Technical schools and training centres want to teach robotics on a real six-axis arm, not on a screen. They need a table-top teaching arm with a two-finger gripper that pupils can program, watch at close range and take apart joint by joint. A teacher must be able to replace a failed drive with hand tools. It picks up light objects in front of it, several hours a day, in dry classrooms at 10 to 35 °C. No cable may hang where a hand can catch it.

It normally stands loose on a bench and is carried to a cupboard after class. For fast work it may be screwed down. An emergency stop must be on the unit, with a connection for the classroom's own stop circuit. A stop must not rely on software, and the arm must not drop.

This is a middle-priced product: schools compare prices, but expect years of use.

| Need | Target or limit |
|---|---|
| Quantity | 400 a year |
| Payload | 1 kg at the tool mounting face, gripper counted in, over the whole reach |
| Gripped object | up to 0.4 kg and 70 mm wide |
| Reach | mounting face at least 500 mm past the base's front edge |
| Speed | half a turn of the waist in 6 s or less |
| Stability | does not tip when loose on the bench, with full payload at full reach |
| Bench space | 600 × 550 mm |
| Mass | 11.3 kg |
| Supply | external adapter, 12 V, 220 W |
| Stop | two independent channels; 9-pin D-sub for the classroom circuit |
| Computer to house | board 85 × 56 mm, M2.5 holes at 58 × 49 mm |
| Outside sockets | USB-A and RJ45 |
| Bench screws | M8 |

---

**What a stretched arm asks for**

The worst case is the arm level to the front with 1 kg at the flange. It sizes the shoulder and the base together. I choose links of 210.5, 268 and 174.5 mm, so the flange is 653 mm from the shoulder. The payload alone then asks 9.81 × 0.653 = 6.4 Nm, and the arm's own weight about twice that.

**Where the column stands**

A column in the middle of a base 468 mm deep leaves 653 − 234 = 419 mm past the front edge, which is too little. A base small enough to give 500 mm has its wall 153 mm from the column. Behind the column's feet, which reach out 79 mm, that leaves 74 mm. The power board is 90 mm deep, so the electrics could not lie together on one tray behind the column.

So I keep a wide hexagon, 540 mm across corners, and move the column 162 mm forward. The flange reaches 581 mm past the front wall, and the electrics sit behind the column.

The price is tipping. With the front feet under the wall the payload would hang 584 mm outside them, and even with ballast at the back only 2.8 Nm would be left: about 5 N more at the flange would lift the rear feet. So the front feet stand 75 mm further forward, under a crosspiece as wide as the base: an aluminium bar of 540 × 20 × 10 mm on a 4 mm plate, which is screwed through the floor to the column's stool. 14 × 9.81 × 0.075 adds about 10 Nm, so an estimated 13 Nm is left, and the flange still reaches 506 mm past the crosspiece.

The ballast is a steel bar of 255 × 30 × 40 mm, 2.4 kg, inside the rear wall. It lies 521 mm behind the front feet and gives 12 of those 13 Nm. The same moment from a heavier floor, centred 306 mm behind the feet, takes about 4 kg. The bar also carries the two M8 threads for the bench.

**One drive per joint, in two sizes**

Motors in the base with belts would lighten the arm, but no joint could then be changed by itself. I put a complete drive in each joint: gearmotor, encoder, bearings and board.

One size for all six would be simplest to stock. But a large gearmotor weighs about 0.59 kg more than a small one. Three of them at 0.36, 0.48 and 0.60 m add 8.3 Nm at the shoulder, which then needs 28 Nm against a peak of 25. So there are three large modules, 85 mm in diameter and 170 mm long, and three small ones, 72 and 95 mm.

| Axis | Needs, arm level, 1 kg | Rated / peak |
|---|---|---|
| Waist | no gravity load, only acceleration | 17.9 / 25 Nm |
| Shoulder | about 20.0 Nm | 17.9 / 25 Nm |
| Elbow | about 10 Nm | 17.9 / 25 Nm |
| Forearm roll, wrist bend | about 2.5 Nm; the roll only with the hand bent sideways | 2.75 / 4.5 Nm |
| Tool roll | only a load held off its axis | 2.75 / 4.5 Nm |

The reductions are 730:1 and 516:1, for 38 and 56°/s. The waist's bearings carry the arm's 20 Nm of bending. Two 40 × 52 × 7 mm bearings with centres 15 mm apart see about 1.3 kN each.

The large motors have spring-applied brakes. Holding 20 Nm takes 20 / 730 = 0.027 Nm on the motor shaft, so a small brake can do it. Its holding torque isn't specified yet and must be agreed with the supplier, above that figure. The small motors have none; their boards short them after a stop.

**Inside a module**

The hub is 7075 aluminium, because the keyed shaft drives it. At 25 Nm the 12 mm shaft's key presses on about 21 × 1.5 mm of hub, roughly 130 MPa. Retaining compound removes the key's play. Hub, bearing carrier and motor cup are turned, since their bores must run true. The housings are glass-filled polyamide: moulded, then bored at the bearing carrier's seat.

**Two brackets make every link**

Each bracket is a sleeve and a ring at right angles. Housing backs and hubs of one size share a bolt pattern, so either end of a module fits either bracket face. Two large brackets, ring to ring on a turned coupling, make the upper arm: 2 × 105.25 = 210.5 mm. That saves a third bracket mould.

At 1,600 large and 800 small brackets a year, I expect moulding to pay. Milling such a hollow shape means cutting from several sides, and aluminium of the same walls is about 1.6 times as heavy. I use PPS with 40% glass, with walls of 3 and 2 mm and three slides in each tool. Brass sleeves take the screws' clamping force, so the plastic cannot creep and loosen them. Hoods and caps are moulded ABS.

**A base without a large mould**

A half-metre moulding is a costly tool for 400 a year. The shell is 1.5 mm 5052 aluminium, laser-cut and folded. The column stands on a folded 3 mm stool, with a rubber foot directly beneath it. A turned ring steadies the drive where it passes the deck.

**Fingers that stay parallel**

A finger fixed to a swinging link would tilt through the link's whole 86°. Parallelograms keep the pads upright. One servo turns one link, and gear teeth turn the other. The pads open to 80 mm. At 1 Nm each presses at least 1 / (2 × 0.043) = 11.6 N, so a 0.4 kg object needs a friction coefficient of only 0.17. The links are printed in nylon powder and their pivots reamed, which needs no moulds at this volume.

**Wires through turning joints**

Slip rings add contacts that wear, and loose cable outside is ruled out. In each joint three flat tapes, 0.25 × 7 mm each, wind and unwind in a closed cassette. The drums have radii of 14.6 and 11.2 mm. Flat cables that do not flex run on through the hollow brackets. The slots for them are 6 × 14 mm, so finished plugs pass. At the gripper the wires arch over to their plugs in short loops that a finger could hook. A printed cover closes over them, and a channel printed under the palm hides the servo's lead.

**Power and stopping**

With everything at its peak, the motors take 3 × 3 + 3 × 0.85 A and the servo 1.4 A. Brakes, logic, computer and panel bring it to about 15.6 A, or 187 W. The stop button and the D-sub plug each have a contact in both channels. Two relays in series cut the motors, and two more cut the brakes' separate supply.

The main bought parts are gearmotors, bearings, servo, computer, stop button, sockets and fasteners.

**Building it and opening it again**

Each module is finished on the bench and slides into its housing as a cartridge. The column is bolted to the floor, the shell lowered over it, the crosspiece screwed on from below, and the tray of electrics raised behind it with its leads plugged in. The arm grows outward: bolt on a link, lay the cable in the open bracket, plug it in, then close hood and cap. The gripper's cover goes on last. To change a drive, that joint is opened in reverse.

**Check against the brief**

- Quantity: the methods are chosen for 400 a year, but what the moulds add to each arm must still be worked out.
- Payload: missed for continuous duty. At full reach the shoulder runs about 12% over its rated torque. It can do that briefly, and at rest the brake must hold. The shoulder needs a gearmotor rated for at least 23 Nm, over a tenth above the 20.4 Nm it must hold with the brakes asked for below; that may cost mass and a longer housing.
- Gripped object: width met, 80 mm. With 0.4 kg at full reach the wrist needs about 2.3 of its 2.75 Nm, and the shoulder practically all of its 17.9 Nm. With nothing to spare on an estimate, the weight isn't shown to be met; it too needs the stronger shoulder gearmotor.
- Reach: met, 506 mm.
- Speed: met, 180 / 38 = 4.7 s, with 1.3 s left for starting and stopping.
- Stability: by my estimate met at rest, with 2.8 + 10 = 13 Nm left; to be tested. It takes 13 / 0.51 = 25 N more at the flange to lift the rear feet, but a hard stop can still do it for a moment. Fast loaded work at full reach needs the bench screws. The speed at which a loose base stays down must be worked out and set in the controller.
- Bench space: met, about 540 × 546 mm with the crosspiece.
- Mass: missed, about 13.5 kg by adding up the links. Without the steel bar it would be about 11.1 kg, but only 1 Nm from tipping when loose; I put stability first. Taking 2.2 kg out of the bar would cost 2.2 × 9.81 × 0.52 = 11.2 Nm, most of the 13 that are left. So I ask the buyer: may it weigh 13.5 kg, or slightly more with the stronger shoulder and two more brakes?
- Supply: met, 187 of 220 W; two more brakes at 0.3 A make it 194 W. What the stronger shoulder motor draws must still be checked.
- Stop: two channels without software, as designed; to be tested. Large joints hold if their brakes are specified for it, but a loaded wrist can creep down, so "must not drop" is missed. Forearm roll and wrist bend need spring-applied brakes too, and room for them must be found; at 45 g each they add 0.045 × 9.81 × (0.36 + 0.48) = 0.4 Nm at the shoulder. The tool roll has only about 2 mm free behind its motor, and its creep turns the tool without lowering the arm.
- Computer, sockets, D-sub and M8 screws: met, with M2.5 standoffs at 58 × 49 mm for the 85 × 56 mm board, a USB-A, an RJ45 and a 9-pin socket, and two M8 threads 20 mm deep.
- Cables: met. None hangs outside along the arm. At the gripper the printed cover and channel enclose the short loops of wire, clear of the links; the gaps left are 7 mm beside the board and 9 mm over the gears, less than the 12 mm of the standard test finger.
- Drive change with hand tools: possible as laid out, though for the waist the arm, the tray, the crosspiece and the base's shell must come off first; to be tried with teachers.
- Carrying: not shown; the model has no grips for lifting 13.5 kg, and they must be added.
- Classroom temperature, daily hours and years of use: not shown; the motors' heat at 35 °C and the wear of brushes and gears must be worked out, then tested.
- Price: not costed; quotes for bought parts and moulds are needed before release.

Other weak spots: I estimate 18 to 20 mm of sag at the loaded flange, mostly from the large brackets twisting; they need a stiffer section, or the controller a correction for it. Joint travel is limited by the controller, with no hard stops. These must be added, as the tapes have only about 240° of travel either way. Tape life, and the gearheads' strength in an emergency stop, must be proved before the moulds are cut.

To the buyer: the model that follows doesn't have the stronger shoulder gearmotor, the brakes for forearm roll and wrist bend, the hard stops or the carrying grips yet. Its release must wait for them, and for your answer on the mass.

design.py (build123d, millimetres) builds the pieces and their assembly, and ends with product, the parts list, where each made piece names the folder of its shop programs. Its other words: bodies: what moves as one, the first standing still; joins: how the copies of a body hold; joints: a tree, each at 0 in the pose drawn; holds_by: the pair that keeps a setting, or hand, or load; loops: pins that close a linkage; couples: gears, screws, belts and cables; cables: drawn only; order: each copy with the way it comes from, and how far; show: about six seconds of the product at work; yearly: how many are made in a year; spec: the ratings, loads, sizes and flows of such a product; drives: what moves each axis; tools: tool points with their payload; unit: two parts of one bought reducer or screw. Part 1 of 3:

FILE: design.py
from collections import defaultdict
from math import acos, atan2, cos, degrees, hypot, pi, radians, sin, sqrt, tan
from types import SimpleNamespace

from build123d import *


SHOULDER_Z, UPPER_ARM, FOREARM, HAND = 337, 210.5, 268, 174.5
Q2, Q3, Q5 = -31, 68, 67
ROLL_RANGE, BEND_RANGE, WRIST_RANGE = 180, 113, 104

# ---- Shop sizes
DRAFT = 0.6  # on cores and slides
FIT = 0.04  # clearance of a metal spigot, off the shaft
PRESS = 0.02  # interference of a bearing's outer ring; the inner ring has half of it
LEAD = 0.4  # lead-in chamfer
CLEAR = {2: 2.4, 2.5: 2.9, 3: 3.4, 4: 4.5, 5: 5.5, 8: 9}
PITCH = {2: 0.4, 2.5: 0.45, 3: 0.5, 4: 0.7, 5: 0.8, 8: 1.25}
CSK_HEAD = 2.24  # ISO 10642 head, in screw diameters
CLINCH_HOLE, STANDOFF_D, STANDOFF_H = {3: 4.2, 5: 6.4}, 4.2, 10
DOWEL, DOWEL_L, DOWEL_OUT, DOWEL_HOLE, PEG = 3, 8, 3, 3.1, 2.8
RIBBON = (1.8, 8)  # the harness's tails, a flat cable that lies still: thickness and width
TAPE = (0.75, 7)  # what flexes between them, three loose laminated tapes of 0.25: thickness and width
CABLE_BEND = 3.2 * RIBBON[0]
SOCKET_H, PLUG_H = 10.5, 20  # an upright socket, and a mated XT30 plug with its sleeves, over the board
WAY = (6, 14)  # slots that the harness's plugs pass: XT30, 10.2 x 5.2, and KK 254, 10.7 x 4.9
GROMMET_T, GROMMET_OVER, GROMMET_PROUD, GROMMET_SLIT = 5, 0.3, 0.2, 1.4  # the rubber that then lines the hub's slot and clamps the cable
TAP_PILOT, FILLED_PILOT = 2.3, 2.5  # for 2.9 thread-forming screws: in nylon, and in glass-filled plastic
BOARD_T = 1.6

# ---- Base
BASE_R, DECK_Z, WALL_Z, FEET_R = 270, 133, 4, 254
APOTHEM = BASE_R * cos(radians(30))
SHEET, BEND_R, CORNER_GAP, RELIEF = 1.5, 2, 0.4, 2.5
BEND_OUT = BEND_R + SHEET
FLOOR_Z, FLOOR_T, FLOOR_APOTHEM = 7.5, 1.5, 231
TRAY_Y, TRAY_GAP = 70, 0.5  # the floor behind this line is a tray for the electrics
TAB_W, TAB_IN, TAB_SCREW_R, TAB_SCREW_OFF = 155, 24, 219, 60  # return tabs under the walls
FOOT_D, FRONT_FOOT = 20, (106, 6)  # a strip under each end of the front bar
FRONT_Y, FRONT_BAR, FRONT_PLATE = -APOTHEM - 75, (2 * BASE_R, 20, 10), (154, 4)  # the crosspiece: front edge, bar, and its plate's width and thickness
FRONT_TAPS = [(side * 60, FRONT_Y + FRONT_BAR[1] / 2) for side in (1, -1)]
BAR = (255, 30, 40)  # steel flat inside the rear wall: length, depth and height
BAR_Y, BAR_Z = APOTHEM - BEND_OUT - BAR[1] / 2, FLOOR_Z + SHEET
BAR_SCREWS, BAR_TAP = [(side * 25, TAB_SCREW_R) for side in (1, -1)], 10
ANCHOR, ANCHOR_TAP, ANCHORS = 8, 20, [(side * 100, BAR_Y) for side in (1, -1)]  # threads for two screws from under the bench
SIDES, SLANTED_SIDES, REAR = (30, 90, 150, 210, 270, 330), (30, 150, 210, 330), 90
STATION_R, STATION_HOLE, COLUMN_AT, STOP_AT, SPARE_AT = 162, 86, 270, 150, 30
SIDE_Z, PLUG_SIDE, INLET_SIDE = 68, 210, 150
SLOT_OFF, SLOT_W, SLOT_L, NOTCH_W, NOTCH_IN = 60, 4, 100, 16, 7
DECK_HOLE, DECK_HOLE_AT = 6, (68, 8)
COVER_D, COVER_T, COVER_SKIRT, COVER_DISH = 112, 3, 2.5, (68, 0.4)
COVER_FACE = COVER_T - COVER_DISH[1]
COVER_PCD, COVER_ANGLES = 98, (90, 210, 330)  # flush screws
RING_D, RING_T, RING_COLLAR, RING_H, RING_PCD, RING_PLAY = 116, 3, 92, 12, 103, 0.4
RING_SET_Z, RING_SET_ANGLES = 8, (0, 90, 180, 270)  # set screws in the collar
STOP_HOLE, STOP_COLLAR, STOP_RIM, STOP_STROKE = 22.3, 66, (8, 4), 4
DSUB_UP, DSUB_CUT, DSUB_SCREWS, JACK_H = 27, (19.6, 11.4), 25, 4  # DE-9 cut-out
SPARE_HOLE, SPARE_HOLE_AT = 8, (20, 0)  # in the same cover
INLET_HOLE = 19.2  # GX20 socket
SUPPORT_W, SUPPORT_LEG, SUPPORT_FOOT, SUPPORT_SIDES, SUPPORT_SCREW, SUPPORT_WINDOW = 104, 64, 27, (0, 90, 180), (69, 18), 32
SUPPORT_T, SUPPORT_R = 3, 4
SUPPORT_OUT = SUPPORT_R + SUPPORT_T
USB_X, RJ45_X, LAMP_X, SWITCH_X = -70, -22, 25, 65  # along the rear wall
USB_CUT, RJ45_CUT, PORT_SCREWS, LAMP_HOLE, SWITCH_HOLE = (15, 8), (16.5, 14), 28, 8.2, 19.2  # USB-A and RJ45 cut-outs
PI_AT, PI_SIZE, PI_HOLES = (60, 110), (56, 85), (49, 58)  # Raspberry Pi 3, its sockets to the right
POWER_AT, POWER_SIZE, POWER_HOLES = (-45, 125), (130, 90), (120, 80)
POWER_PLUGS = {"inlet": (-58, 22), "switch": (-24, 37), "arm": (-44, -38), "bus": (8, -38), "stop": (-8, -38), "loop": (22, -38), "lamp": (2, 38), "computer": (57, 0)}

# ---- Drive modules: z = 0 is the housing's back, z = length the hub's face
LARGE = SimpleNamespace(
    name="Large", d=85, length=170, seat=80.4, end_wall=3, rib_r=37.7, back_d=82.6,
    pilot=56, pcd=68, screw=4, screw_l=10, angles=(55, 105, 155, 205, 255, 305), insert=(5.6, 6, 7.6, 0.8), limiter=(6.5, 4.4),
    bearing=(40, 52, 7), bearing_name="6808", shoulder=43, spacer=8, hub_d=78, hub_t=6, dish_t=4, neck=21, well=33, way_r=12.5,
    retainer_t=2.5, retainer_r=13.3, small_screw=3, retainer_screw=16, carrier_t=8, carrier_notch=8, grommets=2,
    cup_bore=62, cup_d=65, cup_flange=79, cup_r=35.7, cup_angles=(28, 80, 130, 230, 280, 332), cup_floor=4, cup_way_r=27.5, tape=425,
    gear_d=42, gear_l=68, gear_wall=2.5, gear_front=12, gear_pilot=25, gear_pcd=35, gear_screw=(4, 10), gear_tap=7.5, shaft=12, shaft_l=29, key=(4, 25, 2.5),
    motor_d=36, motor_l=50, brake=(26, 14), encoder=(18, 4),
    pillar=105, pillar_r=28.5, board_bore=37.4, inlet_r=22.4, ratio=730, rated=17.9, peak=25, speed=38,
    # its bracket: the sleeve lies along +x, the ring looks along -z
    r=48, reach=UPPER_ARM / 2, mouth=25, end=96, wall=3, flange=4.5, back=(15, 32, 82), cheek=(-75, 75, 184), mark=(25, 4), cap_rim=4.2, cap_boss=4,
    hood=(31, 12, 57), hood_way=12, nose_hook=39.5, rear_hook=(50, 21))
SMALL = SimpleNamespace(
    name="Small", d=72, length=95, seat=67.4, end_wall=2.5, rib_r=31.7, back_d=72,
    pilot=48, pcd=57, screw=3, screw_l=8, angles=(72, 140, 220, 288), insert=(4.6, 5, 6.2, 0.7), limiter=(5, 3.3),
    bearing=(30, 42, 7), bearing_name="6806", shoulder=33, spacer=3, hub_d=64, hub_t=5, dish_t=2.5, neck=14, well=26.4, way_r=9,
    retainer_t=2, retainer_r=10.5, small_screw=2.5, retainer_screw=10, carrier_t=7, carrier_notch=10, grommets=1,
    cup_bore=54, cup_d=56.4, cup_flange=66.2, cup_r=30.8, cup_angles=(36, 108, 252, 324), cup_floor=3, cup_way_r=23.5, tape=355,
    gear_d=26, gear_l=45, gear_wall=1.5, gear_front=7, gear_pilot=12, gear_pcd=20, gear_screw=(2.5, 8), gear_tap=6, shaft=6, shaft_l=21, key=(2, 16, 1.2),
    motor_d=24, motor_l=28, brake=None, encoder=(16, 3),
    pillar=45, pillar_r=24.5, board_bore=27.4, inlet_r=18.4, ratio=516, rated=2.75, peak=4.5, speed=56,
    r=40, reach=92, mouth=12, end=81, wall=2, flange=3.5, back=(13, 24, 69), cheek=(-75, 78, 172), mark=(33, 3), cap_rim=2.6, cap_boss=6,
    hood=(36, 7, 48), hood_way=28, nose_hook=33, rear_hook=(42, 17.5))
RING_DEPTH = 18  # from a ring's flange to the middle of the upper arm
RIM_GAP = 0.6  # between the upper arm's two rims, so that only the flanges seat on the coupling
SEAT_D = 2.2  # level seats under the ring's screw heads, in screw diameters
HOOK_T, HOOK_W, HOOK_FREE, HOOK_DEPTH = 1.6, (8, 5), 9, 2.8  # the hoods' snap hooks: thickness, widths at nose and rear, free length, depth in the flange
HOOK_BARB, HOOK_NECK, HOOK_PLAY, HOOD_LIFT = 0.6, 1, 0.1, 5
BACK_L = 50  # so far from its back a large housing is always covered, and thinner
SCALLOP = 20  # bites out of the flanges, between their screws
COIL_T, COIL_WALL, COIL_ROOM, COIL_PLAY = 1, 1.2, TAPE[1] + 0.5, 0.3  # the tapes' cassette: floor and lid, wall and drum, clear height, running gaps
GATE_FLAT = 0.5  # on the rim of the cassette's case, so that the gate's vestige clears the motor cup
END_FOOT, END_BLADE, END_GRIP = 6.5, (11, 3), (5, 1.5)  # the moulded block at each end of the tapes
SET_PIN, SET_PIN_AT = 2, 90  # a wire through cup, case and spool holds the cassette at mid-range while the hub goes on
PILOT_H, PILOT_WALL, CUP_FLANGE_T, CUP_SPIGOT, RADIAL_TAP = 2.5, 2, 2.5, 1.5, 7
NIP = 0.3  # the journal is so much shorter than its rings and spacer, so that the retainer clamps them
BOND = 0.03  # play of the gearhead's shaft in the hub, for the retaining compound
KEY_RIB, KEY_NOTCH = 2.8, 3  # ribs in the housing carry the bearing carrier and key the motor cup
ZERO_LINE = (1.5, 0.5, 28, 6)  # zero marks at the back of the roll axes: width, depth and length on a housing, height in a ring
RIB_T, WAY_RIB, WAY_W = 2.6, 13, 12
POCKETS = ([(0.8, 0.03), (1.5, 0.03), (1.42, 0.48), (1.27, 0.77), (0.6, 0.62)], [(0, 0.8), (0.6, 0.68), (1.1, 0.79), (1.1, 1.1), (0, 1.1)])  # in ring radii
CAP_ANGLES, CAP_PROUD, CAP_WALL, CAP_SKIRT = (36, 180, 324), 3, 1.8, 3.5
VENT_W, VENT_PITCH, VENTS = 2.5, 0.28, (0.7, 1.1, 1.1, 1.1, 0.7)  # slits in the caps; pitch and lengths in radii of the cap's screw circle
PILLAR_ANGLES = (60, 180, 300)
BOARD_RING, MOTOR_WAY = 16.8, (2.6, 4.5, 310)  # a joint board's width, and the notch in its bore for the motor's lead: depth, width, angle
INLETS = {"power in": 338, "bus in": 24}  # angles on the board's back
SOCKETS = {"power out": (5, 234), "bus out": (5, 204), "motor": (5.5, 272), "brake": (5, 86), "encoder": (5, 112)}  # in from the board's rim, angle
RETAINER_ANGLES = (0, 100, 260)
CUP_WAY = 225  # where the harness passes the motor cup's floor
SPIRAL = 1200  # least wrap of the tapes at mid-range, in degrees
SIZES = {s.name: s for s in (LARGE, SMALL)}
for s in SIZES.values():
    s.web = s.length / 2
    s.ring_z = RING_DEPTH - s.reach
    s.rim_z = RIM_GAP / 2 - s.reach
    s.seat_end = s.pcd / 2 * cos(radians(s.angles[0])) + SEAT_D * s.screw / 2  # where the drafted floor has risen to the screws' seats
    s.floor_z = s.ring_z + s.flange - s.seat_end * tan(radians(DRAFT))
    s.chamber_r = s.r - s.cap_rim
    s.cap_r = s.chamber_r - 7.5
    s.hooks = [(-s.nose_hook, 0, 180, HOOK_W[0]), *[(s.rear_hook[0], side * s.rear_hook[1], 0, HOOK_W[1]) for side in (1, -1)]]  # x, y, the way the barb looks, width
    s.front = s.length - s.hub_t - 1  # the carrier's face
    s.rear = s.front - 2 * s.bearing[2] - s.spacer
    s.ledge = s.front - s.carrier_t
    s.radial_z = s.front - s.carrier_t / 2
    s.ribs = (0, *s.angles)  # the dowel, then the screws; unevenly spaced, so that the drive goes in one way only
    s.well_z = s.rear - s.retainer_t + s.retainer_screw + 0.3
    s.lid = s.rear - s.retainer_t - COIL_T
    s.floor = s.lid - COIL_ROOM - COIL_T
    s.drum_r = hypot(s.way_r + END_BLADE[1] / 2, (END_BLADE[0] - END_BLADE[1]) / 2)  # drum and wall run flush into the end blocks' faces
    s.wall_r = hypot(s.cup_way_r - END_BLADE[1] / 2, END_BLADE[0] / 2)
    s.set_pin_r = s.cup_bore / 2 - 1.6
    s.gear_face = s.floor - s.cup_floor
    s.shaft_end = s.gear_face + s.shaft_l
    s.keyway = s.shaft / 2 + s.key[0] - s.key[2] + 0.2
    s.motor_back = s.gear_face - s.gear_l - s.motor_l
    s.tail = s.motor_back - (s.brake[1] if s.brake else 0)
    s.board = s.gear_face - s.pillar - BOARD_T
    s.board_r = s.board_bore / 2 + BOARD_RING
    s.plugs = {**{name: (s.inlet_r, angle) for name, angle in INLETS.items()}, **{name: (s.board_r - inset, angle) for name, (inset, angle) in SOCKETS.items()}}
COLUMN_Z = SHOULDER_Z + LARGE.ring_z - LARGE.length
COUPLING_BORE, COUPLING_WAIST = 52, 56
ADAPTER_T, ADAPTER_RIM = FOREARM + LARGE.ring_z + SMALL.ring_z - SMALL.length, (87, 2)
FLANGE_T, FLANGE_D = HAND + SMALL.ring_z - SMALL.length, 66
FLANGE_TAPS, FLANGE_RADIALS, FLANGE_PEG = (25, 155, 205, 335), (60, 180, 300), 108  # M4 in its face for other tools, M3 in its rim for the gripper, and a clocking hole
FLANGE_TURN = -90  # against the tool
HEAD_BORE = 6  # counterbore for an M3 button head

# ---- Gripper: z along the tool from the flange, y up
GRIP_D, GRIP_DISC, GRIP_RIM, GRIP_BORE, GRIP_SKIRT = 72, 3, 7, 26, 6
GRIP_RADIALS = [a + FLANGE_TURN for a in FLANGE_RADIALS]
GRIP_BOARD_Z, GRIP_BOARD_D, GRIP_CHORD, GRIP_WAY, GRIP_SCREWS = 5, 63, -9, (0, 7), (26, (45, 135))
GRIP_PLUGS = {"power": (-8.5, 16), "bus": (8.5, 16), "servo": (15, 0)}
PALM_Y, PALM_T, PALM_L, PALM_W, LINK_H, TOP_T, PLAY = -14.3, 4.5, 55, 44, 18, 3, 0.3
LINK_Y = PALM_Y + PALM_T + PLAY + LINK_H  # top of the links
INNER_PIVOT, OUTER_PIVOT, POST = (12, 36), (24, 19), (51, 8, 7)
LINK_L, LINK_W, LINK_EYE, LINK_BOW = 43, 7, 9, 5
PIVOT, PIVOT_L, PIVOT_PLAY, PIN_RUN = 4, 25, 0.04, 3.05  # shoulder screws in reamed holes; the gears' reamed bore on their pins
LINK_ANGLE, LINK_SHUT = 36, 86
GEAR_MODULE, GEAR_TEETH, GEAR_H, BACKLASH = 1.5, 16, 9.5, 0.3
FINGER_L, FINGER_X, FINGER_TIP, CHEEK, PAD = 50, (-13.3, -2), 12, 3.2, (32, 11, 1.5)
TOE = 1  # the pads lean in so many degrees toward their tips, and lie flat once the grip has taken up the pivots' play
SERVO, HORN, HORN_PCD, HORN_ANGLES = (45.2, 35, 24.7), (19.5, 2, 2.3), 14, (90, 180, 270)
SERVO_SCREWS = [(x, INNER_PIVOT[1] + dz) for x in (-18.5, -8.5) for dz in (-9, 9)]
SERVO_WAY, SERVO_TAP = (15, 17, 9), 6.5
SERVO_CHANNEL = (10.4, 11, 1)  # round the servo's lead under the palm: width, depth and wall
WIRE_COVER, COVER_TONGUE = (40, 9.5, 35, 10, 1.5), (17, 2.5)  # over the board's wires: width, rear, front, height and wall; its tongue's width and thickness
GUSSET_X, GUSSET, NUT_TRAP = 5, (3, 17, 18), (5.9, TOP_T + LINK_H + 2 * PLAY + PALM_T - PIVOT_L)

CUT, COMMON = Mode.SUBTRACT, Mode.INTERSECT


# ======================================================================== Helpers
def polar(r, angle, z=0):
    return Vector(r * cos(radians(angle)), r * sin(radians(angle)), z)


def ring_of(r, angles, z=0):
    return [polar(r, a, z) for a in angles]


def spread(count, start=0):
    return [start + k * 360 / count for k in range(count)]


def corners(centre, size):
    return [(centre[0] + i * size[0] / 2, centre[1] + j * size[1] / 2) for i in (-1, 1) for j in (-1, 1)]


def slope(length, angle=DRAFT):
    return length * tan(radians(angle))


def turned(profile):
    """The solid that an outline of (radius, z) points sweeps about Z."""
    with BuildPart() as p:
        with BuildSketch(Plane.XZ):
            with BuildLine():
                Polyline(*profile, close=True)
            make_face()
        revolve(axis=Axis.Z)
    return p.part


def chamfered(profile):
    """An outline of (radius, z) points; a third number chamfers that corner."""
    out = []
    for before, (r, z, *size), after in zip(profile[-1:] + profile[:-1], profile, profile[1:] + profile[:1]):
        for other in (before, after) if size else ():
            far = hypot(other[0] - r, other[1] - z)
            out.append((r + (other[0] - r) * size[0] / far, z + (other[1] - z) * size[0] / far))
        out += [] if size else [(r, z)]
    return out


def rod(d, z0, z1, bore=0):
    return turned([(bore / 2, z0), (d / 2, z0), (d / 2, z1), (bore / 2, z1)])


def pegs(d, z0, z1, spots, taper=0):
    """Upright cylinders or cones from z0 to z1, to add as bosses or cut as holes."""
    with BuildPart() as p:
        with BuildSketch(Plane.XY.offset(z0)):
            with Locations(*[tuple(at)[:2] for at in spots]):
                Circle(d / 2)
        extrude(amount=z1 - z0, taper=taper)
    return p.part


def block(x0, x1, y0, y1, z0, z1):
    return Solid.make_box(x1 - x0, y1 - y0, z1 - z0, Plane((x0, y0, z0)))


def blind_tap(d, depth):
    """A tapped hole from z = 0 down, drilled three pitches deeper."""
    core, floor = (d - PITCH[d]) / 2, -depth - 3 * PITCH[d]
    return turned([(0, 0.5), (d / 2, 0.5), (d / 2, -depth), (core, -depth), (core, floor), (0, floor)])


def countersunk(d, depth, sunk=0):
    """A hole for an ISO 10642 screw from z = 0 down."""
    head, hole = CSK_HEAD * d / 2 + sunk, CLEAR[d] / 2
    return turned([(0, 0), (head, 0), (hole, hole - head), (hole, -depth), (0, -depth)])


def way_slot(r, angle, z0, z1, over=0):
    """A slot for the harness and its plugs, across that radius."""
    with BuildPart() as p:
        with BuildSketch(Plane.XY.offset(z0)):
            with Locations(polar(r, angle)):
                SlotOverall(WAY[1] + over, WAY[0] + over, rotation=angle + 90)
        extrude(amount=z1 - z0)
    return p.part


def midway(angles):
    ordered = sorted(angles)
    return [(a + b) / 2 for a, b in zip(ordered, ordered[1:] + [ordered[0] + 360])]


def rim_notches(width, root, angles, z0, z1):
    """Round-ended notches that run outward from the radius root."""
    with BuildPart() as p:
        with BuildSketch(Plane.XY.offset(z0)):
            for angle in angles:
                with Locations(polar(root + 1.5 * width, angle)):
                    SlotOverall(3 * width, width, rotation=angle)
        extrude(amount=z1 - z0)
    return p.part


def radial(r, angle, z):
    """A plane on a cylinder's side, looking outward; its y is the cylinder's axis."""
    return Plane(polar(r, angle, z), x_dir=polar(1, angle + 90), z_dir=polar(1, angle))


# ======================================================================== Base
def wall_plane(angle):
    return radial(APOTHEM, angle, SIDE_Z)


def side_length(apothem):
    return 2 * apothem * tan(radians(30))


WALL_W, FOLD_W = side_length(APOTHEM - SHEET) - CORNER_GAP, side_length(APOTHEM - BEND_OUT) - 2 * RELIEF


def cover_screws(z=0):
    return ring_of(COVER_PCD / 2, COVER_ANGLES, z)


def wall_openings(angle):
    """What is cut out of a wall, about the middle of its round cover."""
    with BuildSketch() as sk:
        if angle in SLANTED_SIDES:
            Circle(STATION_HOLE / 2)
            with Locations(*cover_screws()):
                Circle(CLINCH_HOLE[3] / 2)
            with Locations((SLOT_OFF, -2), (-SLOT_OFF, -2)):
                SlotOverall(SLOT_L, SLOT_W, rotation=90)
        else:
            for x, cut in ((USB_X, USB_CUT), (RJ45_X, RJ45_CUT)):
                with Locations((x, 0)):
                    RectangleRounded(*cut, 1)
                    with GridLocations(PORT_SCREWS, 0, 2, 1):
                        Circle(CLEAR[3] / 2)
            for x, d in ((LAMP_X, LAMP_HOLE), (SWITCH_X, SWITCH_HOLE)):
                with Locations((x, 0)):
                    Circle(d / 2)
    return sk.sketch


def deck_outline():
    with BuildSketch() as sk:
        RegularPolygon(APOTHEM - BEND_OUT, 6, major_radius=False)
        with Locations(*ring_of(STATION_R, (COLUMN_AT, STOP_AT, SPARE_AT))):
            Circle(STATION_HOLE / 2, mode=CUT)
        with Locations(polar(STATION_R, COLUMN_AT)), PolarLocations(RING_PCD / 2, 4):
            Circle(CLINCH_HOLE[5] / 2, mode=CUT)
        with Locations(*ring_of(STATION_R, (STOP_AT, SPARE_AT))), Locations(*cover_screws()):
            Circle(CLINCH_HOLE[3] / 2, mode=CUT)
        with Locations(DECK_HOLE_AT):
            Circle(DECK_HOLE / 2, mode=CUT)
    return sk.sketch


def fold(centre, quarter, width, inside=BEND_R, outside=BEND_OUT):
    """A quarter bend along Y about (x, z), in the quarter of that sign."""
    with BuildPart() as p:
        with BuildSketch(Plane.XZ):
            with Locations(centre):
                Circle(outside)
                Circle(inside, mode=CUT)
                Rectangle(outside, outside, align=[Align.MIN if q > 0 else Align.MAX for q in quarter], mode=COMMON)
        extrude(amount=width / 2, both=True)
    return p.part


def make_base_shell():
    """Deck with six walls folded down, and a tab folded in under each."""
    inner, top, low = APOTHEM - BEND_OUT, DECK_Z - BEND_OUT, FLOOR_Z + BEND_OUT
    with BuildPart() as wall:
        add(fold((inner, top), (1, 1), FOLD_W))
        add(block(APOTHEM - SHEET, APOTHEM, -WALL_W / 2, WALL_W / 2, WALL_Z, top))
        add(block(inner, APOTHEM, -TAB_W / 2 - RELIEF, TAB_W / 2 + RELIEF, WALL_Z, low), mode=CUT)
        add(fold((inner, low), (1, -1), TAB_W))
        add(block(APOTHEM - TAB_IN, inner, -TAB_W / 2, TAB_W / 2, FLOOR_Z, FLOOR_Z + SHEET))
        add(pegs(CLINCH_HOLE[5], FLOOR_Z, FLOOR_Z + SHEET, [(TAB_SCREW_R, side * TAB_SCREW_OFF) for side in (1, -1)]), mode=CUT)
    with BuildPart() as p:
        extrude(Plane.XY.offset(DECK_Z - SHEET) * deck_outline(), amount=SHEET)
        add([wall.part.rotate(Axis.Z, angle) for angle in SIDES])
        for angle in (*SLANTED_SIDES, REAR):
            extrude(wall_plane(angle) * wall_openings(angle), amount=-SHEET, mode=CUT)
        notches = [block(APOTHEM - NOTCH_IN, APOTHEM, y - NOTCH_W / 2, y + NOTCH_W / 2, DECK_Z - NOTCH_IN, DECK_Z) for y in (SLOT_OFF, -SLOT_OFF)]
        add([notch.rotate(Axis.Z, angle) for notch in notches for angle in SLANTED_SIDES], mode=CUT)
        add(pegs(CLEAR[5], FLOOR_Z, BAR_Z, BAR_SCREWS), mode=CUT)
    return p.part


def support_screws():
    far, off = SUPPORT_SCREW
    return [polar(far, a) + polar(side * off, a + 90) for a in SUPPORT_SIDES for side in (1, -1)]


def tab_screws(side, z=0):
    return [polar(TAB_SCREW_R, side, z) + polar(way * TAB_SCREW_OFF, side + 90) for way in (1, -1)]


FLOOR_SCREWS = [at for side in SIDES for at in tab_screws(side) if at.Y < TRAY_Y]
TRAY_SCREWS = [at for side in SIDES for at in tab_screws(side) if at.Y > TRAY_Y]
STOOL_SCREWS = [polar(STATION_R, COLUMN_AT) + at for at in support_screws()]


def in_front_plate(at):
    return at.Y < -STATION_R and abs(at.X) < FRONT_PLATE[0] / 2


FRONT_SCREWS = [at for at in FLOOR_SCREWS + STOOL_SCREWS if in_front_plate(at)]


def floor_outline(y, align):
    """The part of the floor's hexagon before or behind y."""
    with BuildSketch() as sk:
        RegularPolygon(FLOOR_APOTHEM, 6, major_radius=False)
        with Locations((0, y)):
            Rectangle(2 * BASE_R, 2 * BASE_R, align=(Align.CENTER, align), mode=COMMON)
        fillet(sk.vertices(), 4)
    return sk.sketch


def make_floor_plate():
    """Front of the floor, under the column."""
    with BuildPart() as p:
        with BuildSketch():
            add(floor_outline(TRAY_Y - TRAY_GAP, Align.MAX))
            with Locations(*FLOOR_SCREWS, *STOOL_SCREWS):
                Circle(CLEAR[5] / 2, mode=CUT)
        extrude(amount=FLOOR_T)
    return p.part


def make_front_plate():
    """Carries the front bar, from under the column's stool; z = 0 is its underside, and it leaves room for the column's foot."""
    wide, thick = FRONT_PLATE
    with BuildPart() as p:
        add(block(-wide / 2, wide / 2, FRONT_Y, -STATION_R, 0, thick))
        add(pegs(FOOT_D + 2, 0, thick, [(0, -STATION_R)]), mode=CUT)
        add([Pos(*at) * Rot(180, 0, 0) * countersunk(5, thick) for at in (*FRONT_SCREWS, *FRONT_TAPS)], mode=CUT)
    return p.part


def make_front_bar():
    """Stands on the front feet, as wide as the base."""
    with BuildPart() as p:
        Box(*FRONT_BAR, align=(Align.CENTER, Align.CENTER, Align.MIN))
        fillet(p.edges().filter_by(Axis.Z), 5)
        chamfer(p.faces().sort_by(Axis.Z)[-1].edges(), 1)
        add(pegs(5, 0, FRONT_BAR[2], [(x, 0) for x, _ in FRONT_TAPS]), mode=CUT)
    return p.part


def make_service_tray():
    """Rear of the floor: it comes out downward with the computer and the power board."""
    with BuildPart() as p:
        with BuildSketch():
            add(floor_outline(TRAY_Y, Align.MIN))
            for d, spots in ((CLEAR[5], TRAY_SCREWS), (STANDOFF_D, corners(PI_AT, PI_HOLES[::-1]) + corners(POWER_AT, POWER_HOLES)), (2 * CLEAR[5], BAR_SCREWS), (FOOT_D + 2, ANCHORS)):
                with Locations(*spots):
                    Circle(d / 2, mode=CUT)
        extrude(amount=FLOOR_T)
    return p.part


def bar_taps():
    """Size, depth and place of each thread in the anchor bar's underside."""
    return [(d, deep, Vector(*at) - (0, BAR_Y)) for d, deep, spots in ((5, BAR_TAP, BAR_SCREWS + tab_screws(REAR)), (ANCHOR, ANCHOR_TAP, ANCHORS)) for at in spots]


def make_anchor_bar():
    """Stands on the two rear feet, through which it is screwed to the bench; standing free, it outweighs the stretched arm."""
    with BuildPart() as p:
        Box(*BAR, align=(Align.CENTER, Align.CENTER, Align.MIN))
        add([Pos(at) * Rot(180, 0, 0) * blind_tap(d, deep) for d, deep, at in bar_taps()], mode=CUT)
    return p.part


def module_face(s, hole):
    """Pilot hole, screw holes and dowel hole that a module's end asks for."""
    with BuildSketch() as sk:
        Circle(s.pilot / 2 + 0.1)
        with Locations(*ring_of(s.pcd / 2, s.angles)):
            Circle(hole / 2)
        with Locations((s.pcd / 2, 0)):
            Circle(DOWEL_HOLE / 2)
    return sk.sketch


def support_top():
    with BuildSketch() as sk:
        Rectangle(SUPPORT_W - 2 * SUPPORT_OUT, SUPPORT_W - 2 * SUPPORT_OUT)
        chamfer(sk.vertices(), 8)
        add(module_face(LARGE, CLEAR[LARGE.screw]), mode=CUT)
    return sk.sketch


def make_column_support():
    """Three-legged stool under the first module."""
    half, high, y = SUPPORT_W / 2, COLUMN_Z - FLOOR_Z, SUPPORT_LEG / 2
    with BuildPart() as leg:
        add(fold((half - SUPPORT_OUT, high - SUPPORT_OUT), (1, 1), SUPPORT_LEG, SUPPORT_R, SUPPORT_OUT))
        add(block(half - SUPPORT_T, half, -y, y, SUPPORT_OUT, high - SUPPORT_OUT))
        add(fold((half + SUPPORT_R, SUPPORT_OUT), (-1, -1), SUPPORT_LEG, SUPPORT_R, SUPPORT_OUT))
        add(block(half + SUPPORT_R, half + SUPPORT_FOOT, -y, y, 0, SUPPORT_T))
        add(radial(half, 0, high / 2) * rod(SUPPORT_WINDOW, -SUPPORT_T, 0), mode=CUT)
    with BuildPart() as p:
        extrude(Plane.XY.offset(high - SUPPORT_T) * support_top(), amount=SUPPORT_T)
        add([leg.part.rotate(Axis.Z, angle) for angle in SUPPORT_SIDES])
        add(pegs(CLINCH_HOLE[5], 0, SUPPORT_T, support_screws()), mode=CUT)
    return p.part


def foot_ring_profile():
    bore = (LARGE.d + RING_PLAY) / 2
    return chamfered([(bore, 0, 0.8), (RING_D / 2, 0), (RING_D / 2, RING_T, 0.6), (RING_COLLAR / 2, RING_T), (RING_COLLAR / 2, RING_H, 1), (bore, RING_H, LEAD)])


def make_foot_ring():
    with BuildPart() as p:
        add(turned(foot_ring_profile()))
        add(pegs(CLEAR[5], 0, RING_T, ring_of(RING_PCD / 2, spread(4))), mode=CUT)
        add([radial(RING_COLLAR / 2, a, RING_SET_Z) * rod(4, -5, 0.5) for a in RING_SET_ANGLES], mode=CUT)
    return p.part


def make_round_cover():
    """Dished lid with a rim that centres it in a station hole. The sheet's outer face is z = 0."""
    r, skirt, dish = COVER_D / 2, STATION_HOLE / 2 - 0.3, COVER_DISH[0] / 2
    with BuildPart() as p:
        add(turned([(0, COVER_FACE), (dish, COVER_FACE), (dish + 2, COVER_T), (r - 1.2, COVER_T), (r - 0.1, COVER_T - 1), (r, 0),
                    (skirt, 0), (skirt - 0.3, -COVER_SKIRT), (skirt - 1.4, -COVER_SKIRT), (skirt - 1.5, 0), (0, 0)]))
        add([Pos(at) * countersunk(3, COVER_T) for at in cover_screws(COVER_T)], mode=CUT)
    return p.part


def bored_cover(d):
    with BuildPart() as p:
        add(make_round_cover())
        add(rod(d, 0, COVER_T), mode=CUT)
    return p.part


def make_stop_cover():
    return bored_cover(STOP_HOLE)


def make_inlet_cover():
    return bored_cover(INLET_HOLE)


def make_socket_cover():
    with BuildPart() as p:
        add(make_round_cover())
        with BuildSketch():
            with Locations((0, DSUB_UP)):
                RectangleRounded(*DSUB_CUT, 2.5)
        extrude(amount=COVER_T, mode=CUT)
        add(pegs(3.2, 0, COVER_T, [(side * DSUB_SCREWS / 2, DSUB_UP) for side in (1, -1)]), mode=CUT)
        add(pegs(SPARE_HOLE, 0, COVER_T, [SPARE_HOLE_AT]), mode=CUT)
    return p.part


def make_power_board():
    with BuildPart() as p:
        with BuildSketch():
            RectangleRounded(*POWER_SIZE, 3)
            with Locations(*corners((0, 0), POWER_HOLES)):
                Circle(1.6, mode=CUT)
        extrude(amount=BOARD_T)
    return p.part


def housing_blank(s):
    """The black tube as it leaves the mould; its back is a ring, wide open for fingers, plugs and air."""
    mouth, top, pilot = s.seat / 2 - 0.2, s.length - 1, s.pilot / 2 - 0.05
    opening, (body, long, head, head_t), (wide, deep, line, _) = pilot - PILOT_WALL, s.insert, ZERO_LINE
    bore, spots, pin = mouth - slope(top - s.ledge, 0.52) - 0.1, ring_of(s.pcd / 2, s.angles), [(s.pcd / 2, 0)]
    shoulder = [(s.back_d / 2, BACK_L), (s.d / 2, BACK_L + 4)] if s.back_d < s.d else []
    with BuildPart() as rib:
        with BuildSketch(Plane.XY.offset(s.ledge)):
            with Locations((s.rib_r, 0)):
                Rectangle(3, KEY_RIB, align=(Align.MIN, Align.CENTER))
        extrude(amount=s.end_wall - s.ledge, taper=-0.52)
        add(rod(s.back_d - 2, 0, s.ledge), mode=COMMON)
    with BuildPart() as p:
        add(turned(chamfered([(opening, -PILOT_H), (pilot, -PILOT_H, 0.5), (pilot, 0), (s.back_d / 2, 0, 0.8), *shoulder, (s.d / 2, top), (mouth, top), (bore + 0.1, s.ledge), (bore, s.ledge),
                              (bore - slope(s.ledge, 0.52), s.end_wall), (opening - slope(PILOT_H + s.end_wall, 1), s.end_wall)])))
        add([rib.part.rotate(Axis.Z, angle) for angle in s.ribs])
        add([pegs(body + 4.4, s.end_wall, long + 1, spots, taper=1), pegs(DOWEL + 4, s.end_wall, long + 1, pin, taper=1)])  # a boss at the foot of each rib
        add([pegs(body, 0, long + 1, spots), pegs(head, 0, head_t, spots), pegs(DOWEL, 0, DOWEL_L - DOWEL_OUT, pin)], mode=CUT)
        add(block(-wide / 2, wide / 2, s.d / 2 - deep, s.d, top - line, top), mode=CUT)
    return p.part


def housing_seat(s):
    return [(0, s.ledge), (s.seat / 2, s.ledge), (s.seat / 2, s.length - 1 - LEAD), (s.seat / 2 + LEAD, s.length - 1), (0, s.length - 1)]


def housing(s):
    with BuildPart() as p:
        add(housing_blank(s))
        add(turned(housing_seat(s)), mode=CUT)
        add([radial(s.d / 2, a, s.radial_z) * countersunk(3, 4) for a in s.ribs], mode=CUT)
    return p.part


def carrier_profile(s):
    _, outer, wide = s.bearing
    bore, rim, spigot = (outer - PRESS) / 2, s.seat / 2 - FIT, (s.cup_bore - FIT) / 2
    return chamfered([(bore, s.rear, LEAD), (bore + 2.5, s.rear, LEAD), (bore + 2.5, s.ledge - CUP_SPIGOT), (spigot, s.ledge - CUP_SPIGOT, LEAD), (spigot, s.ledge), (rim, s.ledge, 0.15), (rim, s.front, LEAD),
                      (bore, s.front, LEAD), (bore, s.front - wide), (bore - 1, s.front - wide), (bore - 1, s.rear + wide), (bore, s.rear + wide)])


def carrier_notches(s):
    """Width, root and angles of the notches that lighten the carrier between its threads."""
    return s.carrier_notch, s.cup_bore / 2 + 0.5, midway(s.ribs + s.cup_angles)


def scallops(s, turn=0):
    """Width, root and angles of the bites that lighten a bolting flange."""
    return SCALLOP, s.pilot / 2 + 1, [turn + a for a in midway(s.ribs)]


def carrier(s):
    """Holds both output bearings in the housing's mouth."""
    with BuildPart() as p:
        add(turned(carrier_profile(s)))
        add(rim_notches(*carrier_notches(s), s.ledge, s.front), mode=CUT)
        add(pegs(s.small_screw, s.ledge, s.front, ring_of(s.cup_r, s.cup_angles)), mode=CUT)
        add([radial(s.seat / 2, a, s.radial_z) * blind_tap(3, RADIAL_TAP) for a in s.ribs], mode=CUT)
    return p.part


def hub_profile(s):
    journal, top, flange = (s.bearing[0] + PRESS / 2) / 2, s.length + PILOT_H, s.length - s.hub_t
    pilot, dish = (s.pilot - FIT) / 2, s.pilot / 2 - PILOT_WALL
    return chamfered([(s.shaft / 2, s.floor + 1, LEAD), (s.neck / 2, s.floor + 1, LEAD), (s.neck / 2, s.rear + NIP), (journal, s.rear + NIP, LEAD), (journal, s.front), (s.shoulder / 2, s.front),
                      (s.shoulder / 2, flange), (s.hub_d / 2, flange, LEAD), (s.hub_d / 2, s.length, LEAD), (pilot, s.length), (pilot, top, LEAD),
                      (dish, top, LEAD), (dish, flange + s.dish_t), (s.well / 2, flange + s.dish_t, LEAD), (s.well / 2, s.well_z), (s.shaft / 2, s.well_z)])


def hub(s):
    """Output of a module: keyed and bonded to the gearhead's shaft, with a slot for the harness that runs on as a flat down its neck."""
    flange = s.length - s.hub_t
    with BuildPart() as p:
        add(turned(hub_profile(s)))
        add(rim_notches(*scallops(s), flange, s.length), mode=CUT)
        add(block(0, s.keyway, -s.key[0] / 2, s.key[0] / 2, s.floor, s.well_z), mode=CUT)  # DIN 6885 keyway
        add(way_slot(s.way_r, 180, s.floor, s.well_z), mode=CUT)
        add(pegs(s.screw, flange, s.length, ring_of(s.pcd / 2, s.angles)), mode=CUT)
        add(pegs(DOWEL, flange, s.length, [(s.pcd / 2, 0)]), mode=CUT)
        add(pegs(CLEAR[s.small_screw], s.rear, s.well_z, ring_of(s.retainer_r, RETAINER_ANGLES)), mode=CUT)
    return p.part


def spacer_profile(s):
    return [(s.bearing[0] / 2 + 0.05, 0), (s.shoulder / 2 + 0.1, 0), (s.shoulder / 2 + 0.1, s.spacer), (s.bearing[0] / 2 + 0.05, s.spacer)]


def spacer(s):
    return turned(spacer_profile(s))


def retainer_outline(s):
    with BuildSketch() as sk:
        Circle(s.shoulder / 2)
        Circle(s.neck / 2 + 0.3, mode=CUT)
        RectangleRounded(s.way_r + WAY[0] / 2 + 0.5, WAY[1] + 1, 3, align=(Align.MAX, Align.CENTER), mode=CUT)
    return sk.sketch


def retainer(s):
    """Clamps the inner rings and the spacer on the hub. Its screws come from the hub's well, so the coil spool meets a smooth face."""
    with BuildPart() as p:
        extrude(retainer_outline(s), amount=s.retainer_t)
        add(pegs(s.small_screw, 0, s.retainer_t, ring_of(s.retainer_r, RETAINER_ANGLES)), mode=CUT)
    return p.part


def cup_profile(s):
    return chamfered([(s.gear_pilot / 2, s.gear_face, LEAD), (s.cup_d / 2, s.gear_face, LEAD), (s.cup_d / 2, s.ledge - CUP_FLANGE_T), (s.cup_flange / 2, s.ledge - CUP_FLANGE_T, 0.3), (s.cup_flange / 2, s.ledge),
                      (s.cup_bore / 2, s.ledge, LEAD), (s.cup_bore / 2, s.floor), (s.gear_pilot / 2, s.floor)])


def motor_cup(s):
    """Carries the gearmotor, and holds the harness's cassette."""
    with BuildPart() as p:
        add(turned(cup_profile(s)))
        add([Pos(at) * countersunk(s.gear_screw[0], s.cup_floor) for at in gear_screws(s, s.floor)], mode=CUT)
        add(pegs(CLEAR[s.small_screw], s.ledge - CUP_FLANGE_T, s.ledge, ring_of(s.cup_r, s.cup_angles)), mode=CUT)
        add(pegs(3, s.gear_face, s.floor, ring_of(s.pillar_r, PILLAR_ANGLES)), mode=CUT)
        add(pegs(CLEAR[SET_PIN], s.gear_face, s.floor, [polar(s.set_pin_r, SET_PIN_AT)]), mode=CUT)
        add(way_slot(s.cup_way_r, CUP_WAY, s.gear_face, s.floor), mode=CUT)
        add(rim_notches(*rib_notches(s), s.ledge - CUP_FLANGE_T, s.ledge), mode=CUT)
    return p.part


def rib_notches(s):
    """Width, root and angles of the notches for the housing's ribs."""
    return KEY_NOTCH, s.rib_r + 0.2 - KEY_NOTCH / 2, s.ribs


def gear_screws(s, z=0):
    return ring_of(s.gear_pcd / 2, spread(4, 45), z)


def cassette_half(s, bore, rim, band, way_r, mouth, pin_at, over=0):
    """A disc under z = 0 with a band standing on it from the radius band outward. An end block sits on +x, in a seat that is open toward the radius mouth."""
    high, lean = COIL_ROOM - COIL_PLAY, slope(COIL_ROOM)
    with BuildPart() as p:
        add(turned(chamfered([(bore, -COIL_T, 0.3), (rim, -COIL_T, 0.3), (rim, 0), (band + COIL_WALL, 0), (band + COIL_WALL - lean, high, 0.2), (band + lean, high, 0.2), (band, 0), (bore, 0)])))
        with BuildSketch():
            with Locations((way_r, 0)):
                Rectangle(2 * WAY[0], END_BLADE[0])
        extrude(amount=high, taper=-1, mode=CUT)
        add(way_slot(way_r, 0, -COIL_T, 0, over), mode=CUT)
        add(block(*sorted((way_r, mouth)), -END_BLADE[0] / 2, END_BLADE[0] / 2, -COIL_T, 0), mode=CUT)
        add(rim_notches(CLEAR[SET_PIN], s.set_pin_r - CLEAR[SET_PIN] / 2, [pin_at], -COIL_T, 0), mode=CUT)
    return p.part


def coil_case(s):
    """Lines the motor cup, keyed by the outer end block and shut in by the spool: the tapes slide on its floor and unwind against its wall."""
    rim = s.cup_bore / 2 - 0.15
    with BuildPart() as p:
        add(cassette_half(s, s.neck / 2 + 0.6, rim, s.wall_r, s.cup_way_r, s.cup_bore, SET_PIN_AT - CUP_WAY, GROMMET_OVER))
        split(bisect_by=Plane.YZ.offset(GATE_FLAT - rim))
    return p.part


def coil_spool(s):
    """Turns with the hub, drum downward: the tapes wind on the drum, and the disc is a lid that reaches out over the case's wall."""
    return cassette_half(s, s.neck / 2 + 0.1, s.cup_bore / 2 - 0.7, s.drum_r - COIL_WALL, s.way_r, 0, -SET_PIN_AT)


def make_tape_end():
    """Soft block in which each wire of a tail is welded crosswise to its strip, so that nothing is folded.

    The foot (under z = 0) lines a slot in the metal and keys case or spool to it; the tapes leave the grip along the blade's +y face."""
    (long, thick), high = END_BLADE, COIL_ROOM - COIL_PLAY
    with BuildPart() as p:
        with BuildSketch():
            SlotOverall(WAY[1] + GROMMET_OVER, WAY[0] + GROMMET_OVER)
        extrude(amount=END_FOOT, dir=(0, 0, -1), taper=DRAFT)
        chamfer(p.faces().sort_by(Axis.Z)[0].edges(), 0.6)
        with BuildSketch():
            SlotOverall(long, thick)
        extrude(amount=high, taper=DRAFT)
        with BuildSketch():
            RectangleRounded(END_GRIP[0], thick / 2 + END_GRIP[1], 0.7, align=(Align.CENTER, Align.MIN))
        extrude(amount=high, taper=DRAFT)
        with BuildSketch(Plane.XY.offset(-END_FOOT)):
            RectangleRounded(RIBBON[1] + 0.2, RIBBON[0] + 0.2, 0.5)
        extrude(amount=END_FOOT - 1, taper=DRAFT, mode=CUT)
    return p.part


def make_cable_grommet():
    """Slit rubber that is pushed sideways over the flat cable and then into its slot."""
    with BuildPart() as p:
        with BuildSketch():
            SlotOverall(WAY[1] + GROMMET_OVER, WAY[0] + GROMMET_OVER)
            with Locations((-RIBBON[1] / 2 - 0.5, 0)):
                Rectangle(WAY[1], GROMMET_SLIT, align=(Align.MIN, Align.CENTER), mode=CUT)
        extrude(amount=GROMMET_T)
    return p.part


def joint_board(s):
    """A ring round the gearmotor."""
    deep, wide, angle = MOTOR_WAY
    with BuildPart() as p:
        with BuildSketch():
            Circle(s.board_r)
            Circle(s.board_bore / 2, mode=CUT)
            with Locations(polar(s.board_bore / 2, angle)):
                RectangleRounded(2 * deep, wide, 1, rotation=angle, mode=CUT)
            with Locations(*ring_of(s.pillar_r, PILLAR_ANGLES)):
                Circle(1.6, mode=CUT)
        extrude(amount=BOARD_T)
    return p.part


def coupling_profile():
    half = [(COUPLING_BORE / 2, RING_DEPTH + PILOT_H, LEAD), ((LARGE.pilot - FIT) / 2, RING_DEPTH + PILOT_H, LEAD), ((LARGE.pilot - FIT) / 2, RING_DEPTH), (LARGE.hub_d / 2, RING_DEPTH, LEAD),
            (LARGE.hub_d / 2, RING_DEPTH - LARGE.hub_t), (COUPLING_WAIST / 2, RING_DEPTH - LARGE.hub_t)]
    return chamfered([(r, -z, *c) for r, z, *c in half] + half[::-1])


def make_link_coupling():
    """Spool inside the two rings of the upper arm."""
    with BuildPart() as p:
        add(turned(coupling_profile()))
        for end, turn in ((RING_DEPTH, 0), (-RING_DEPTH, 180)):
            add(pegs(LARGE.screw, 0, end, ring_of(LARGE.pcd / 2, [turn + a for a in LARGE.angles])), mode=CUT)
            add(pegs(DOWEL, 0, end, [polar(LARGE.pcd / 2, turn)]), mode=CUT)
            add(rim_notches(*scallops(LARGE, turn), 0, end), mode=CUT)
    return p.part


def adapter_profile():
    bore, pilot, top, (rim, rim_t) = SMALL.pilot / 2 + 0.05, (LARGE.pilot - FIT) / 2, ADAPTER_T + PILOT_H, ADAPTER_RIM
    return chamfered([(bore, 0, LEAD), (rim / 2, 0, LEAD), (rim / 2, rim_t, LEAD), (LARGE.hub_d / 2, rim_t), (LARGE.hub_d / 2, ADAPTER_T, LEAD), (pilot, ADAPTER_T), (pilot, top, LEAD), (bore, top, LEAD)])


def make_forearm_adapter():
    """A small module's end at z = 0, a large ring's flange at the top."""
    top = ADAPTER_T + PILOT_H
    with BuildPart() as p:
        add(turned(adapter_profile()))
        add(pegs(CLEAR[SMALL.screw], 0, top, ring_of(SMALL.pcd / 2, SMALL.angles)), mode=CUT)
        add(pegs(HEAD_BORE, SMALL.flange, top, ring_of(SMALL.pcd / 2, SMALL.angles)), mode=CUT)
        add(pegs(LARGE.screw, 0, ADAPTER_T, ring_of(LARGE.pcd / 2, LARGE.angles)), mode=CUT)
        add(pegs(DOWEL, 0, ADAPTER_T, [(LARGE.pcd / 2, 0)]), mode=CUT)
        add(pegs(DOWEL_HOLE, 0, DOWEL_OUT + 1, [(SMALL.pcd / 2, 0)]), mode=CUT)
    return p.part


def flange_profile():
    bore = SMALL.pilot / 2
    return chamfered([(bore, 0, LEAD), (FLANGE_D / 2, 0, LEAD), (FLANGE_D / 2, FLANGE_T, LEAD), (bore, FLANGE_T, LEAD)])


def make_tool_flange():
    with BuildPart() as p:
        add(turned(flange_profile()))
        add(pegs(CLEAR[SMALL.screw], 0, FLANGE_T, ring_of(SMALL.pcd / 2, SMALL.angles)), mode=CUT)
        add(pegs(HEAD_BORE, SMALL.flange, FLANGE_T, ring_of(SMALL.pcd / 2, SMALL.angles)), mode=CUT)
        add(pegs(DOWEL_HOLE, 0, FLANGE_T, ring_of(SMALL.pcd / 2, (0, FLANGE_PEG))), mode=CUT)
        add(pegs(4, 0, FLANGE_T, ring_of(SMALL.pcd / 2, FLANGE_TAPS)), mode=CUT)
        add([radial(FLANGE_D / 2, a, FLANGE_T / 2) * rod(3, -10, 0.5) for a in FLANGE_RADIALS], mode=CUT)
    return p.part


# ======================================================================== Brackets and their covers
def web_face(s):
    """Where a module's end meets the sleeve's web: z out through the web, x toward the ring."""
    return Plane((s.web, 0, 0), x_dir=(0, 0, -1), z_dir=(1, 0, 0))


def ring_face(s):
    """Where a module's end meets the ring's flange: z out through the flange, x toward the sleeve."""
    return Plane((0, 0, s.ring_z), x_dir=(1, 0, 0), z_dir=(0, 0, 1))


def back_of(s, inset=0):
    """The bracket's crowned back: an arc turned about the joint's axis."""
    x, rho, r = s.back
    with BuildPart() as p:
        with BuildSketch():
            with BuildLine():
                start = (s.end - inset, rho + sqrt((r - inset) ** 2 - (s.end - inset - x) ** 2))
                Polyline((x, rho + r - inset), (-s.r - 2, rho + r - inset), (-s.r - 2, 0), (s.end - inset, 0), start)
                RadiusArc(start, (x, rho + r - inset), inset - r)
            make_face()
        revolve(axis=Axis.X)
    return p.part.rotate(Axis.X, 90)


def cheeks_of(s, inset=0):
    """A round-rimmed disc about Y, whose rim rolls the band's flat sides into its back, more and more toward the ring."""
    x, z, r = s.cheek
    half = s.r + 0.2 - inset
    with BuildPart() as p:
        with BuildSketch():
            with BuildLine():
                Polyline((r, half), (0, half), (0, -half), (r, -half))
                ThreePointArc((r, -half), (r + half, 0), (r, half))
            make_face()
        revolve(axis=Axis.Y)
    return p.part.rotate(Axis.Y, 180).translate((x, 0, z))


def horseshoe(plane, r, depth):
    """A half circle with straight sides that run down to the depth."""
    with BuildSketch(plane) as sk:
        with BuildLine():
            ThreePointArc((r, 0), (0, r), (-r, 0))
            Polyline((-r, 0), (-r, -depth), (r, -depth), (r, 0))
        make_face()
    return sk.sketch


def open_side(s):
    """All that lies before the bracket's inner edge, which sweeps from the sleeve's mouth down to the ring."""
    far, knee = -s.r - 40, s.floor_z + s.mouth * 0.5 + 3
    with BuildPart() as p:
        with BuildSketch(Plane.XZ):
            with BuildLine():
                Polyline((-4, s.floor_z + slope(-4)), (far, s.floor_z + slope(far)), (far, s.r + 40), (s.mouth, s.r + 40), (s.mouth, -10))
                sweep_in = TangentArc((s.mouth, -10), (s.mouth * 0.6, knee), tangent=(0, -1))
                TangentArc(sweep_in @ 1, (-4, s.floor_z + slope(-4)), tangent=sweep_in % 1)
            make_face()
        extrude(amount=s.r + 40, both=True)
    return p.part


def cable_notch(s):
    """The cable's way from the hollow into the room under the cap."""
    with BuildPart() as p:
        with BuildSketch(Plane.YZ.offset(s.web - 1)):
            with Locations((0, -s.pcd / 2 - 4)):
                RectangleRounded(WAY_W + 2, 18, 2, align=(Align.CENTER, Align.MAX))
        extrude(amount=s.end - s.web, taper=DRAFT)
        add(back_of(s, s.wall), mode=COMMON)
    return p.part

def hollow_of(s):
    """The room inside a bracket, drawn out toward its open side."""
    start, top, foot = -s.r - 1, 8 - s.r, s.hood[2] + 2
    with BuildPart() as ribs:  # either side of the cable
        with BuildSketch(Plane.YZ.offset(s.end)):
            with Locations((WAY_RIB, -s.reach / 2 - 20), (-WAY_RIB, -s.reach / 2 - 20)):
                Rectangle(RIB_T, s.reach)
        extrude(amount=foot - 1 - s.end, taper=DRAFT)
        with BuildSketch(Plane.XZ):
            Polygon((foot, s.floor_z - 2), (s.end, s.floor_z - 2), (s.end, top), (max(s.web, foot + 6) + 1, top), align=None)
        extrude(amount=s.r, both=True, mode=COMMON)
    with BuildPart() as p:
        extrude(horseshoe(Plane.YZ.offset(start), s.r - s.wall + slope(s.mouth - start), -s.floor_z - slope(start)), amount=s.end - start, taper=DRAFT)
        add(back_of(s, s.wall), mode=COMMON)
        add(cheeks_of(s, s.wall), mode=COMMON)
        drum, deep = s.chamber_r + 0.6 * s.wall, s.end - s.web
        add(web_face(s) * turned([(0, 0), (drum, 0), (drum + slope(deep), deep), (0, deep)]), mode=CUT)
        add(block(s.web, s.end, -s.r, s.r, -deep / 3, s.r), mode=CUT)
        add(ribs.part, mode=CUT)
    return p.part


def module_holes(s):
    """A module's holes through a web or flange, with a lead-in for the pilot."""
    r, lead = s.pilot / 2 + 0.1, 0.6
    with BuildPart() as p:
        extrude(module_face(s, s.limiter[0]), amount=s.flange + 1)
        add(turned([(0, 0), (r + lead, 0), (r, lead), (0, lead)]))
    return p.part


def screw_seats(s):
    """A level seat for each of the ring's screws, as thick as its sleeve is long. Each runs on until the drafted floor has risen to it, so the slide draws freely."""
    with BuildPart() as p:
        with BuildSketch(ring_face(s)):
            for at in ring_of(s.pcd / 2, s.angles):
                with Locations(((at.X + s.seat_end) / 2, at.Y)):
                    SlotCenterToCenter(s.seat_end - at.X, SEAT_D * s.screw)
        extrude(amount=s.flange)
    return p.part


def hook_window(width):
    """Takes a hood's hook, which stands at the origin and catches under the ledge on +x."""
    edge, back, out = HOOK_PLAY - HOOK_BARB, -HOOK_T - HOOK_BARB - 0.3, 0.3
    knee = -HOOK_NECK - HOOK_PLAY
    with BuildPart() as p:
        with BuildSketch(Plane.XZ):
            Polygon((back, 1), (back - 0.1, -7), (out + 0.1, -7), (out, knee - out + edge), (edge, knee), (edge, 1), align=None)
        extrude(amount=width / 2 + 0.2, both=True)
    return p.part


def hook_windows(s):
    return [Pos(x, y, s.floor_z + slope(x)) * Rot(0, 0, turn) * hook_window(width) for x, y, turn, width in s.hooks]


def zero_slots(s):
    """A round-ended slit in each side of the sleeve's mouth; those of two brackets line up at the joint's zero."""
    long, wide = s.mark
    with BuildPart() as p:
        with BuildSketch(Plane.XZ.offset(s.r - 7), Plane.XZ.offset(-s.r - 1)):
            with Locations((s.mouth, 0)):
                SlotOverall(2 * long, wide)
        extrude(amount=8)
    return p.part


def zero_notch(s):
    """A notch in the ring's rim that shows the line on the housing at the zero of a roll axis."""
    wide, high = ZERO_LINE[0] + 0.5, ZERO_LINE[3]
    return block(-wide / 2, wide / 2, -s.r - 1, 6 - s.r, -s.reach - 1, high - s.reach)


def bracket(s):
    """Sleeve and ring at right angles, joined by a hollow, crowned band."""
    deep, bore = s.end - s.web - s.flange, s.r - s.wall - 0.6
    with BuildPart() as p:
        # the band
        extrude(horseshoe(Plane.YZ, s.r, s.reach - 1), amount=s.end + 1)
        add(back_of(s), mode=COMMON)
        crown = p.faces().filter_by(lambda f: f.geom_type in (GeomType.TORUS, GeomType.REVOLUTION))
        fillet([e for e in crown.edges() if abs(e.center().Y) > s.r - 0.01 or e.center().Z > s.r / 2 and e.center().X < s.end - 0.01 and e.length > 10], 2)
        add(cheeks_of(s), mode=COMMON)
        # four pockets beside the ring
        with BuildSketch(Plane.XY.offset(s.ring_z)):
            for pocket in POCKETS:
                Polygon(*[(x * s.r, y * s.r) for x, y in pocket], align=None)
            mirror(about=Plane.XZ)
        extrude(amount=RING_DEPTH, dir=(0, 0, -1), taper=-1, mode=CUT)
        # the ring
        with BuildSketch(Plane.XY.offset(s.ring_z)):
            Circle(s.r)
            split(bisect_by=Plane.YZ, keep=Keep.BOTTOM)
        extrude(amount=s.flange + 6)
        add(turned([(0, s.ring_z), (s.r, s.ring_z), (s.r - slope(RING_DEPTH, 1), s.rim_z), (0, s.rim_z)]))
        add(turned([(0, s.ring_z), (bore, s.ring_z), (bore + slope(RING_DEPTH), -s.reach), (0, -s.reach)]), mode=CUT)
        add(open_side(s), mode=CUT)
        add(hollow_of(s), mode=CUT)
        add(screw_seats(s))
        # room under the cap, with three screw bosses
        add(web_face(s) * turned([(0, s.flange), (s.chamber_r - slope(deep), s.flange), (s.chamber_r, s.flange + deep), (0, s.flange + deep)]), mode=CUT)
        add(web_face(s) * pegs(6.4, s.flange, s.flange + s.cap_boss, ring_of(s.cap_r, CAP_ANGLES), taper=1))
        add(web_face(s) * pegs(FILLED_PILOT, 0, s.flange + s.cap_boss, ring_of(s.cap_r, CAP_ANGLES)), mode=CUT)
        add(cable_notch(s), mode=CUT)
        add([face * module_holes(s) for face in (web_face(s), ring_face(s))], mode=CUT)
        add(hook_windows(s), mode=CUT)
        add([zero_slots(s), zero_notch(s)], mode=CUT)
    return p.part


def cap_seat(s):
    """Where the cap's screws bear, from the sleeve's end."""
    return s.web + s.flange + s.cap_boss + CAP_WALL - s.end


def cap_dome(s, inset):
    r, shoulder = s.chamber_r - 0.25 - inset, 2 - inset
    with BuildPart() as p:
        with BuildSketch(Plane.XZ):
            with BuildLine():
                edge = (r - slope(CAP_SKIRT + shoulder, 1), shoulder)
                Polyline((0, CAP_PROUD - inset), (0, -CAP_SKIRT), (r, -CAP_SKIRT), edge)
                TangentArc((0, CAP_PROUD - inset), edge, tangent=(1, 0))
            make_face()
        revolve(axis=Axis.Z)
        fillet(p.edges().filter_by(GeomType.CIRCLE).filter_by_position(Axis.Z, shoulder - 0.05, shoulder + 0.05), 0.5 if inset else 1.2)
    return p.part


def cap_vents(s):
    with BuildPart() as p:
        with BuildSketch(Plane.XY.offset(CAP_PROUD)):
            for k, long in enumerate(VENTS):
                with Locations(((k - len(VENTS) // 2) * VENT_PITCH * s.cap_r, 0)):
                    SlotOverall(long * s.cap_r, VENT_W, rotation=90)
        extrude(amount=-CAP_PROUD, taper=2)
    return p.part


def sleeve_cap(s):
    """Shallow, vented black dome in the sleeve's end, which is z = 0."""
    seat, spots = cap_seat(s), ring_of(s.cap_r, CAP_ANGLES)
    with BuildPart() as p:
        add(cap_dome(s, 0))
        add(cap_dome(s, CAP_WALL), mode=CUT)
        add(pegs(8.6, seat - CAP_WALL, 1.6, spots, taper=-DRAFT))  # screw wells
        add(pegs(6, seat, CAP_PROUD, spots, taper=-DRAFT), mode=CUT)
        add(pegs(3.2, seat - CAP_WALL, seat, spots), mode=CUT)
        add(cap_vents(s), mode=CUT)
    return p.part


def hood_form(s, inset):
    """The hood's wedge: round at the open side, rising into the bracket's hollow."""
    high, angle, long = s.hood
    r, centre = s.r - s.wall - 1 - inset, -s.wall - 0.5
    with BuildPart() as p:
        with BuildSketch() as plan:
            with BuildLine():
                ThreePointArc((centre, r), (centre - r, 0), (centre, -r))
                Polyline((centre, -r), (long - inset, -r), (long - inset, r), (centre, r))
            make_face()
            fillet(plan.vertices().group_by(Axis.X)[-1], s.r / 2 - inset)
        extrude(amount=45, taper=3)
        top = Plane((-s.r, 0, high - RING_DEPTH - s.flange), z_dir=(-sin(radians(angle)), 0, cos(radians(angle))))
        split(bisect_by=top.offset(-inset), keep=Keep.BOTTOM)
        fillet(p.faces().sort_by(Axis.Z)[-1].edges(), 8.5 - inset)
    return p.part
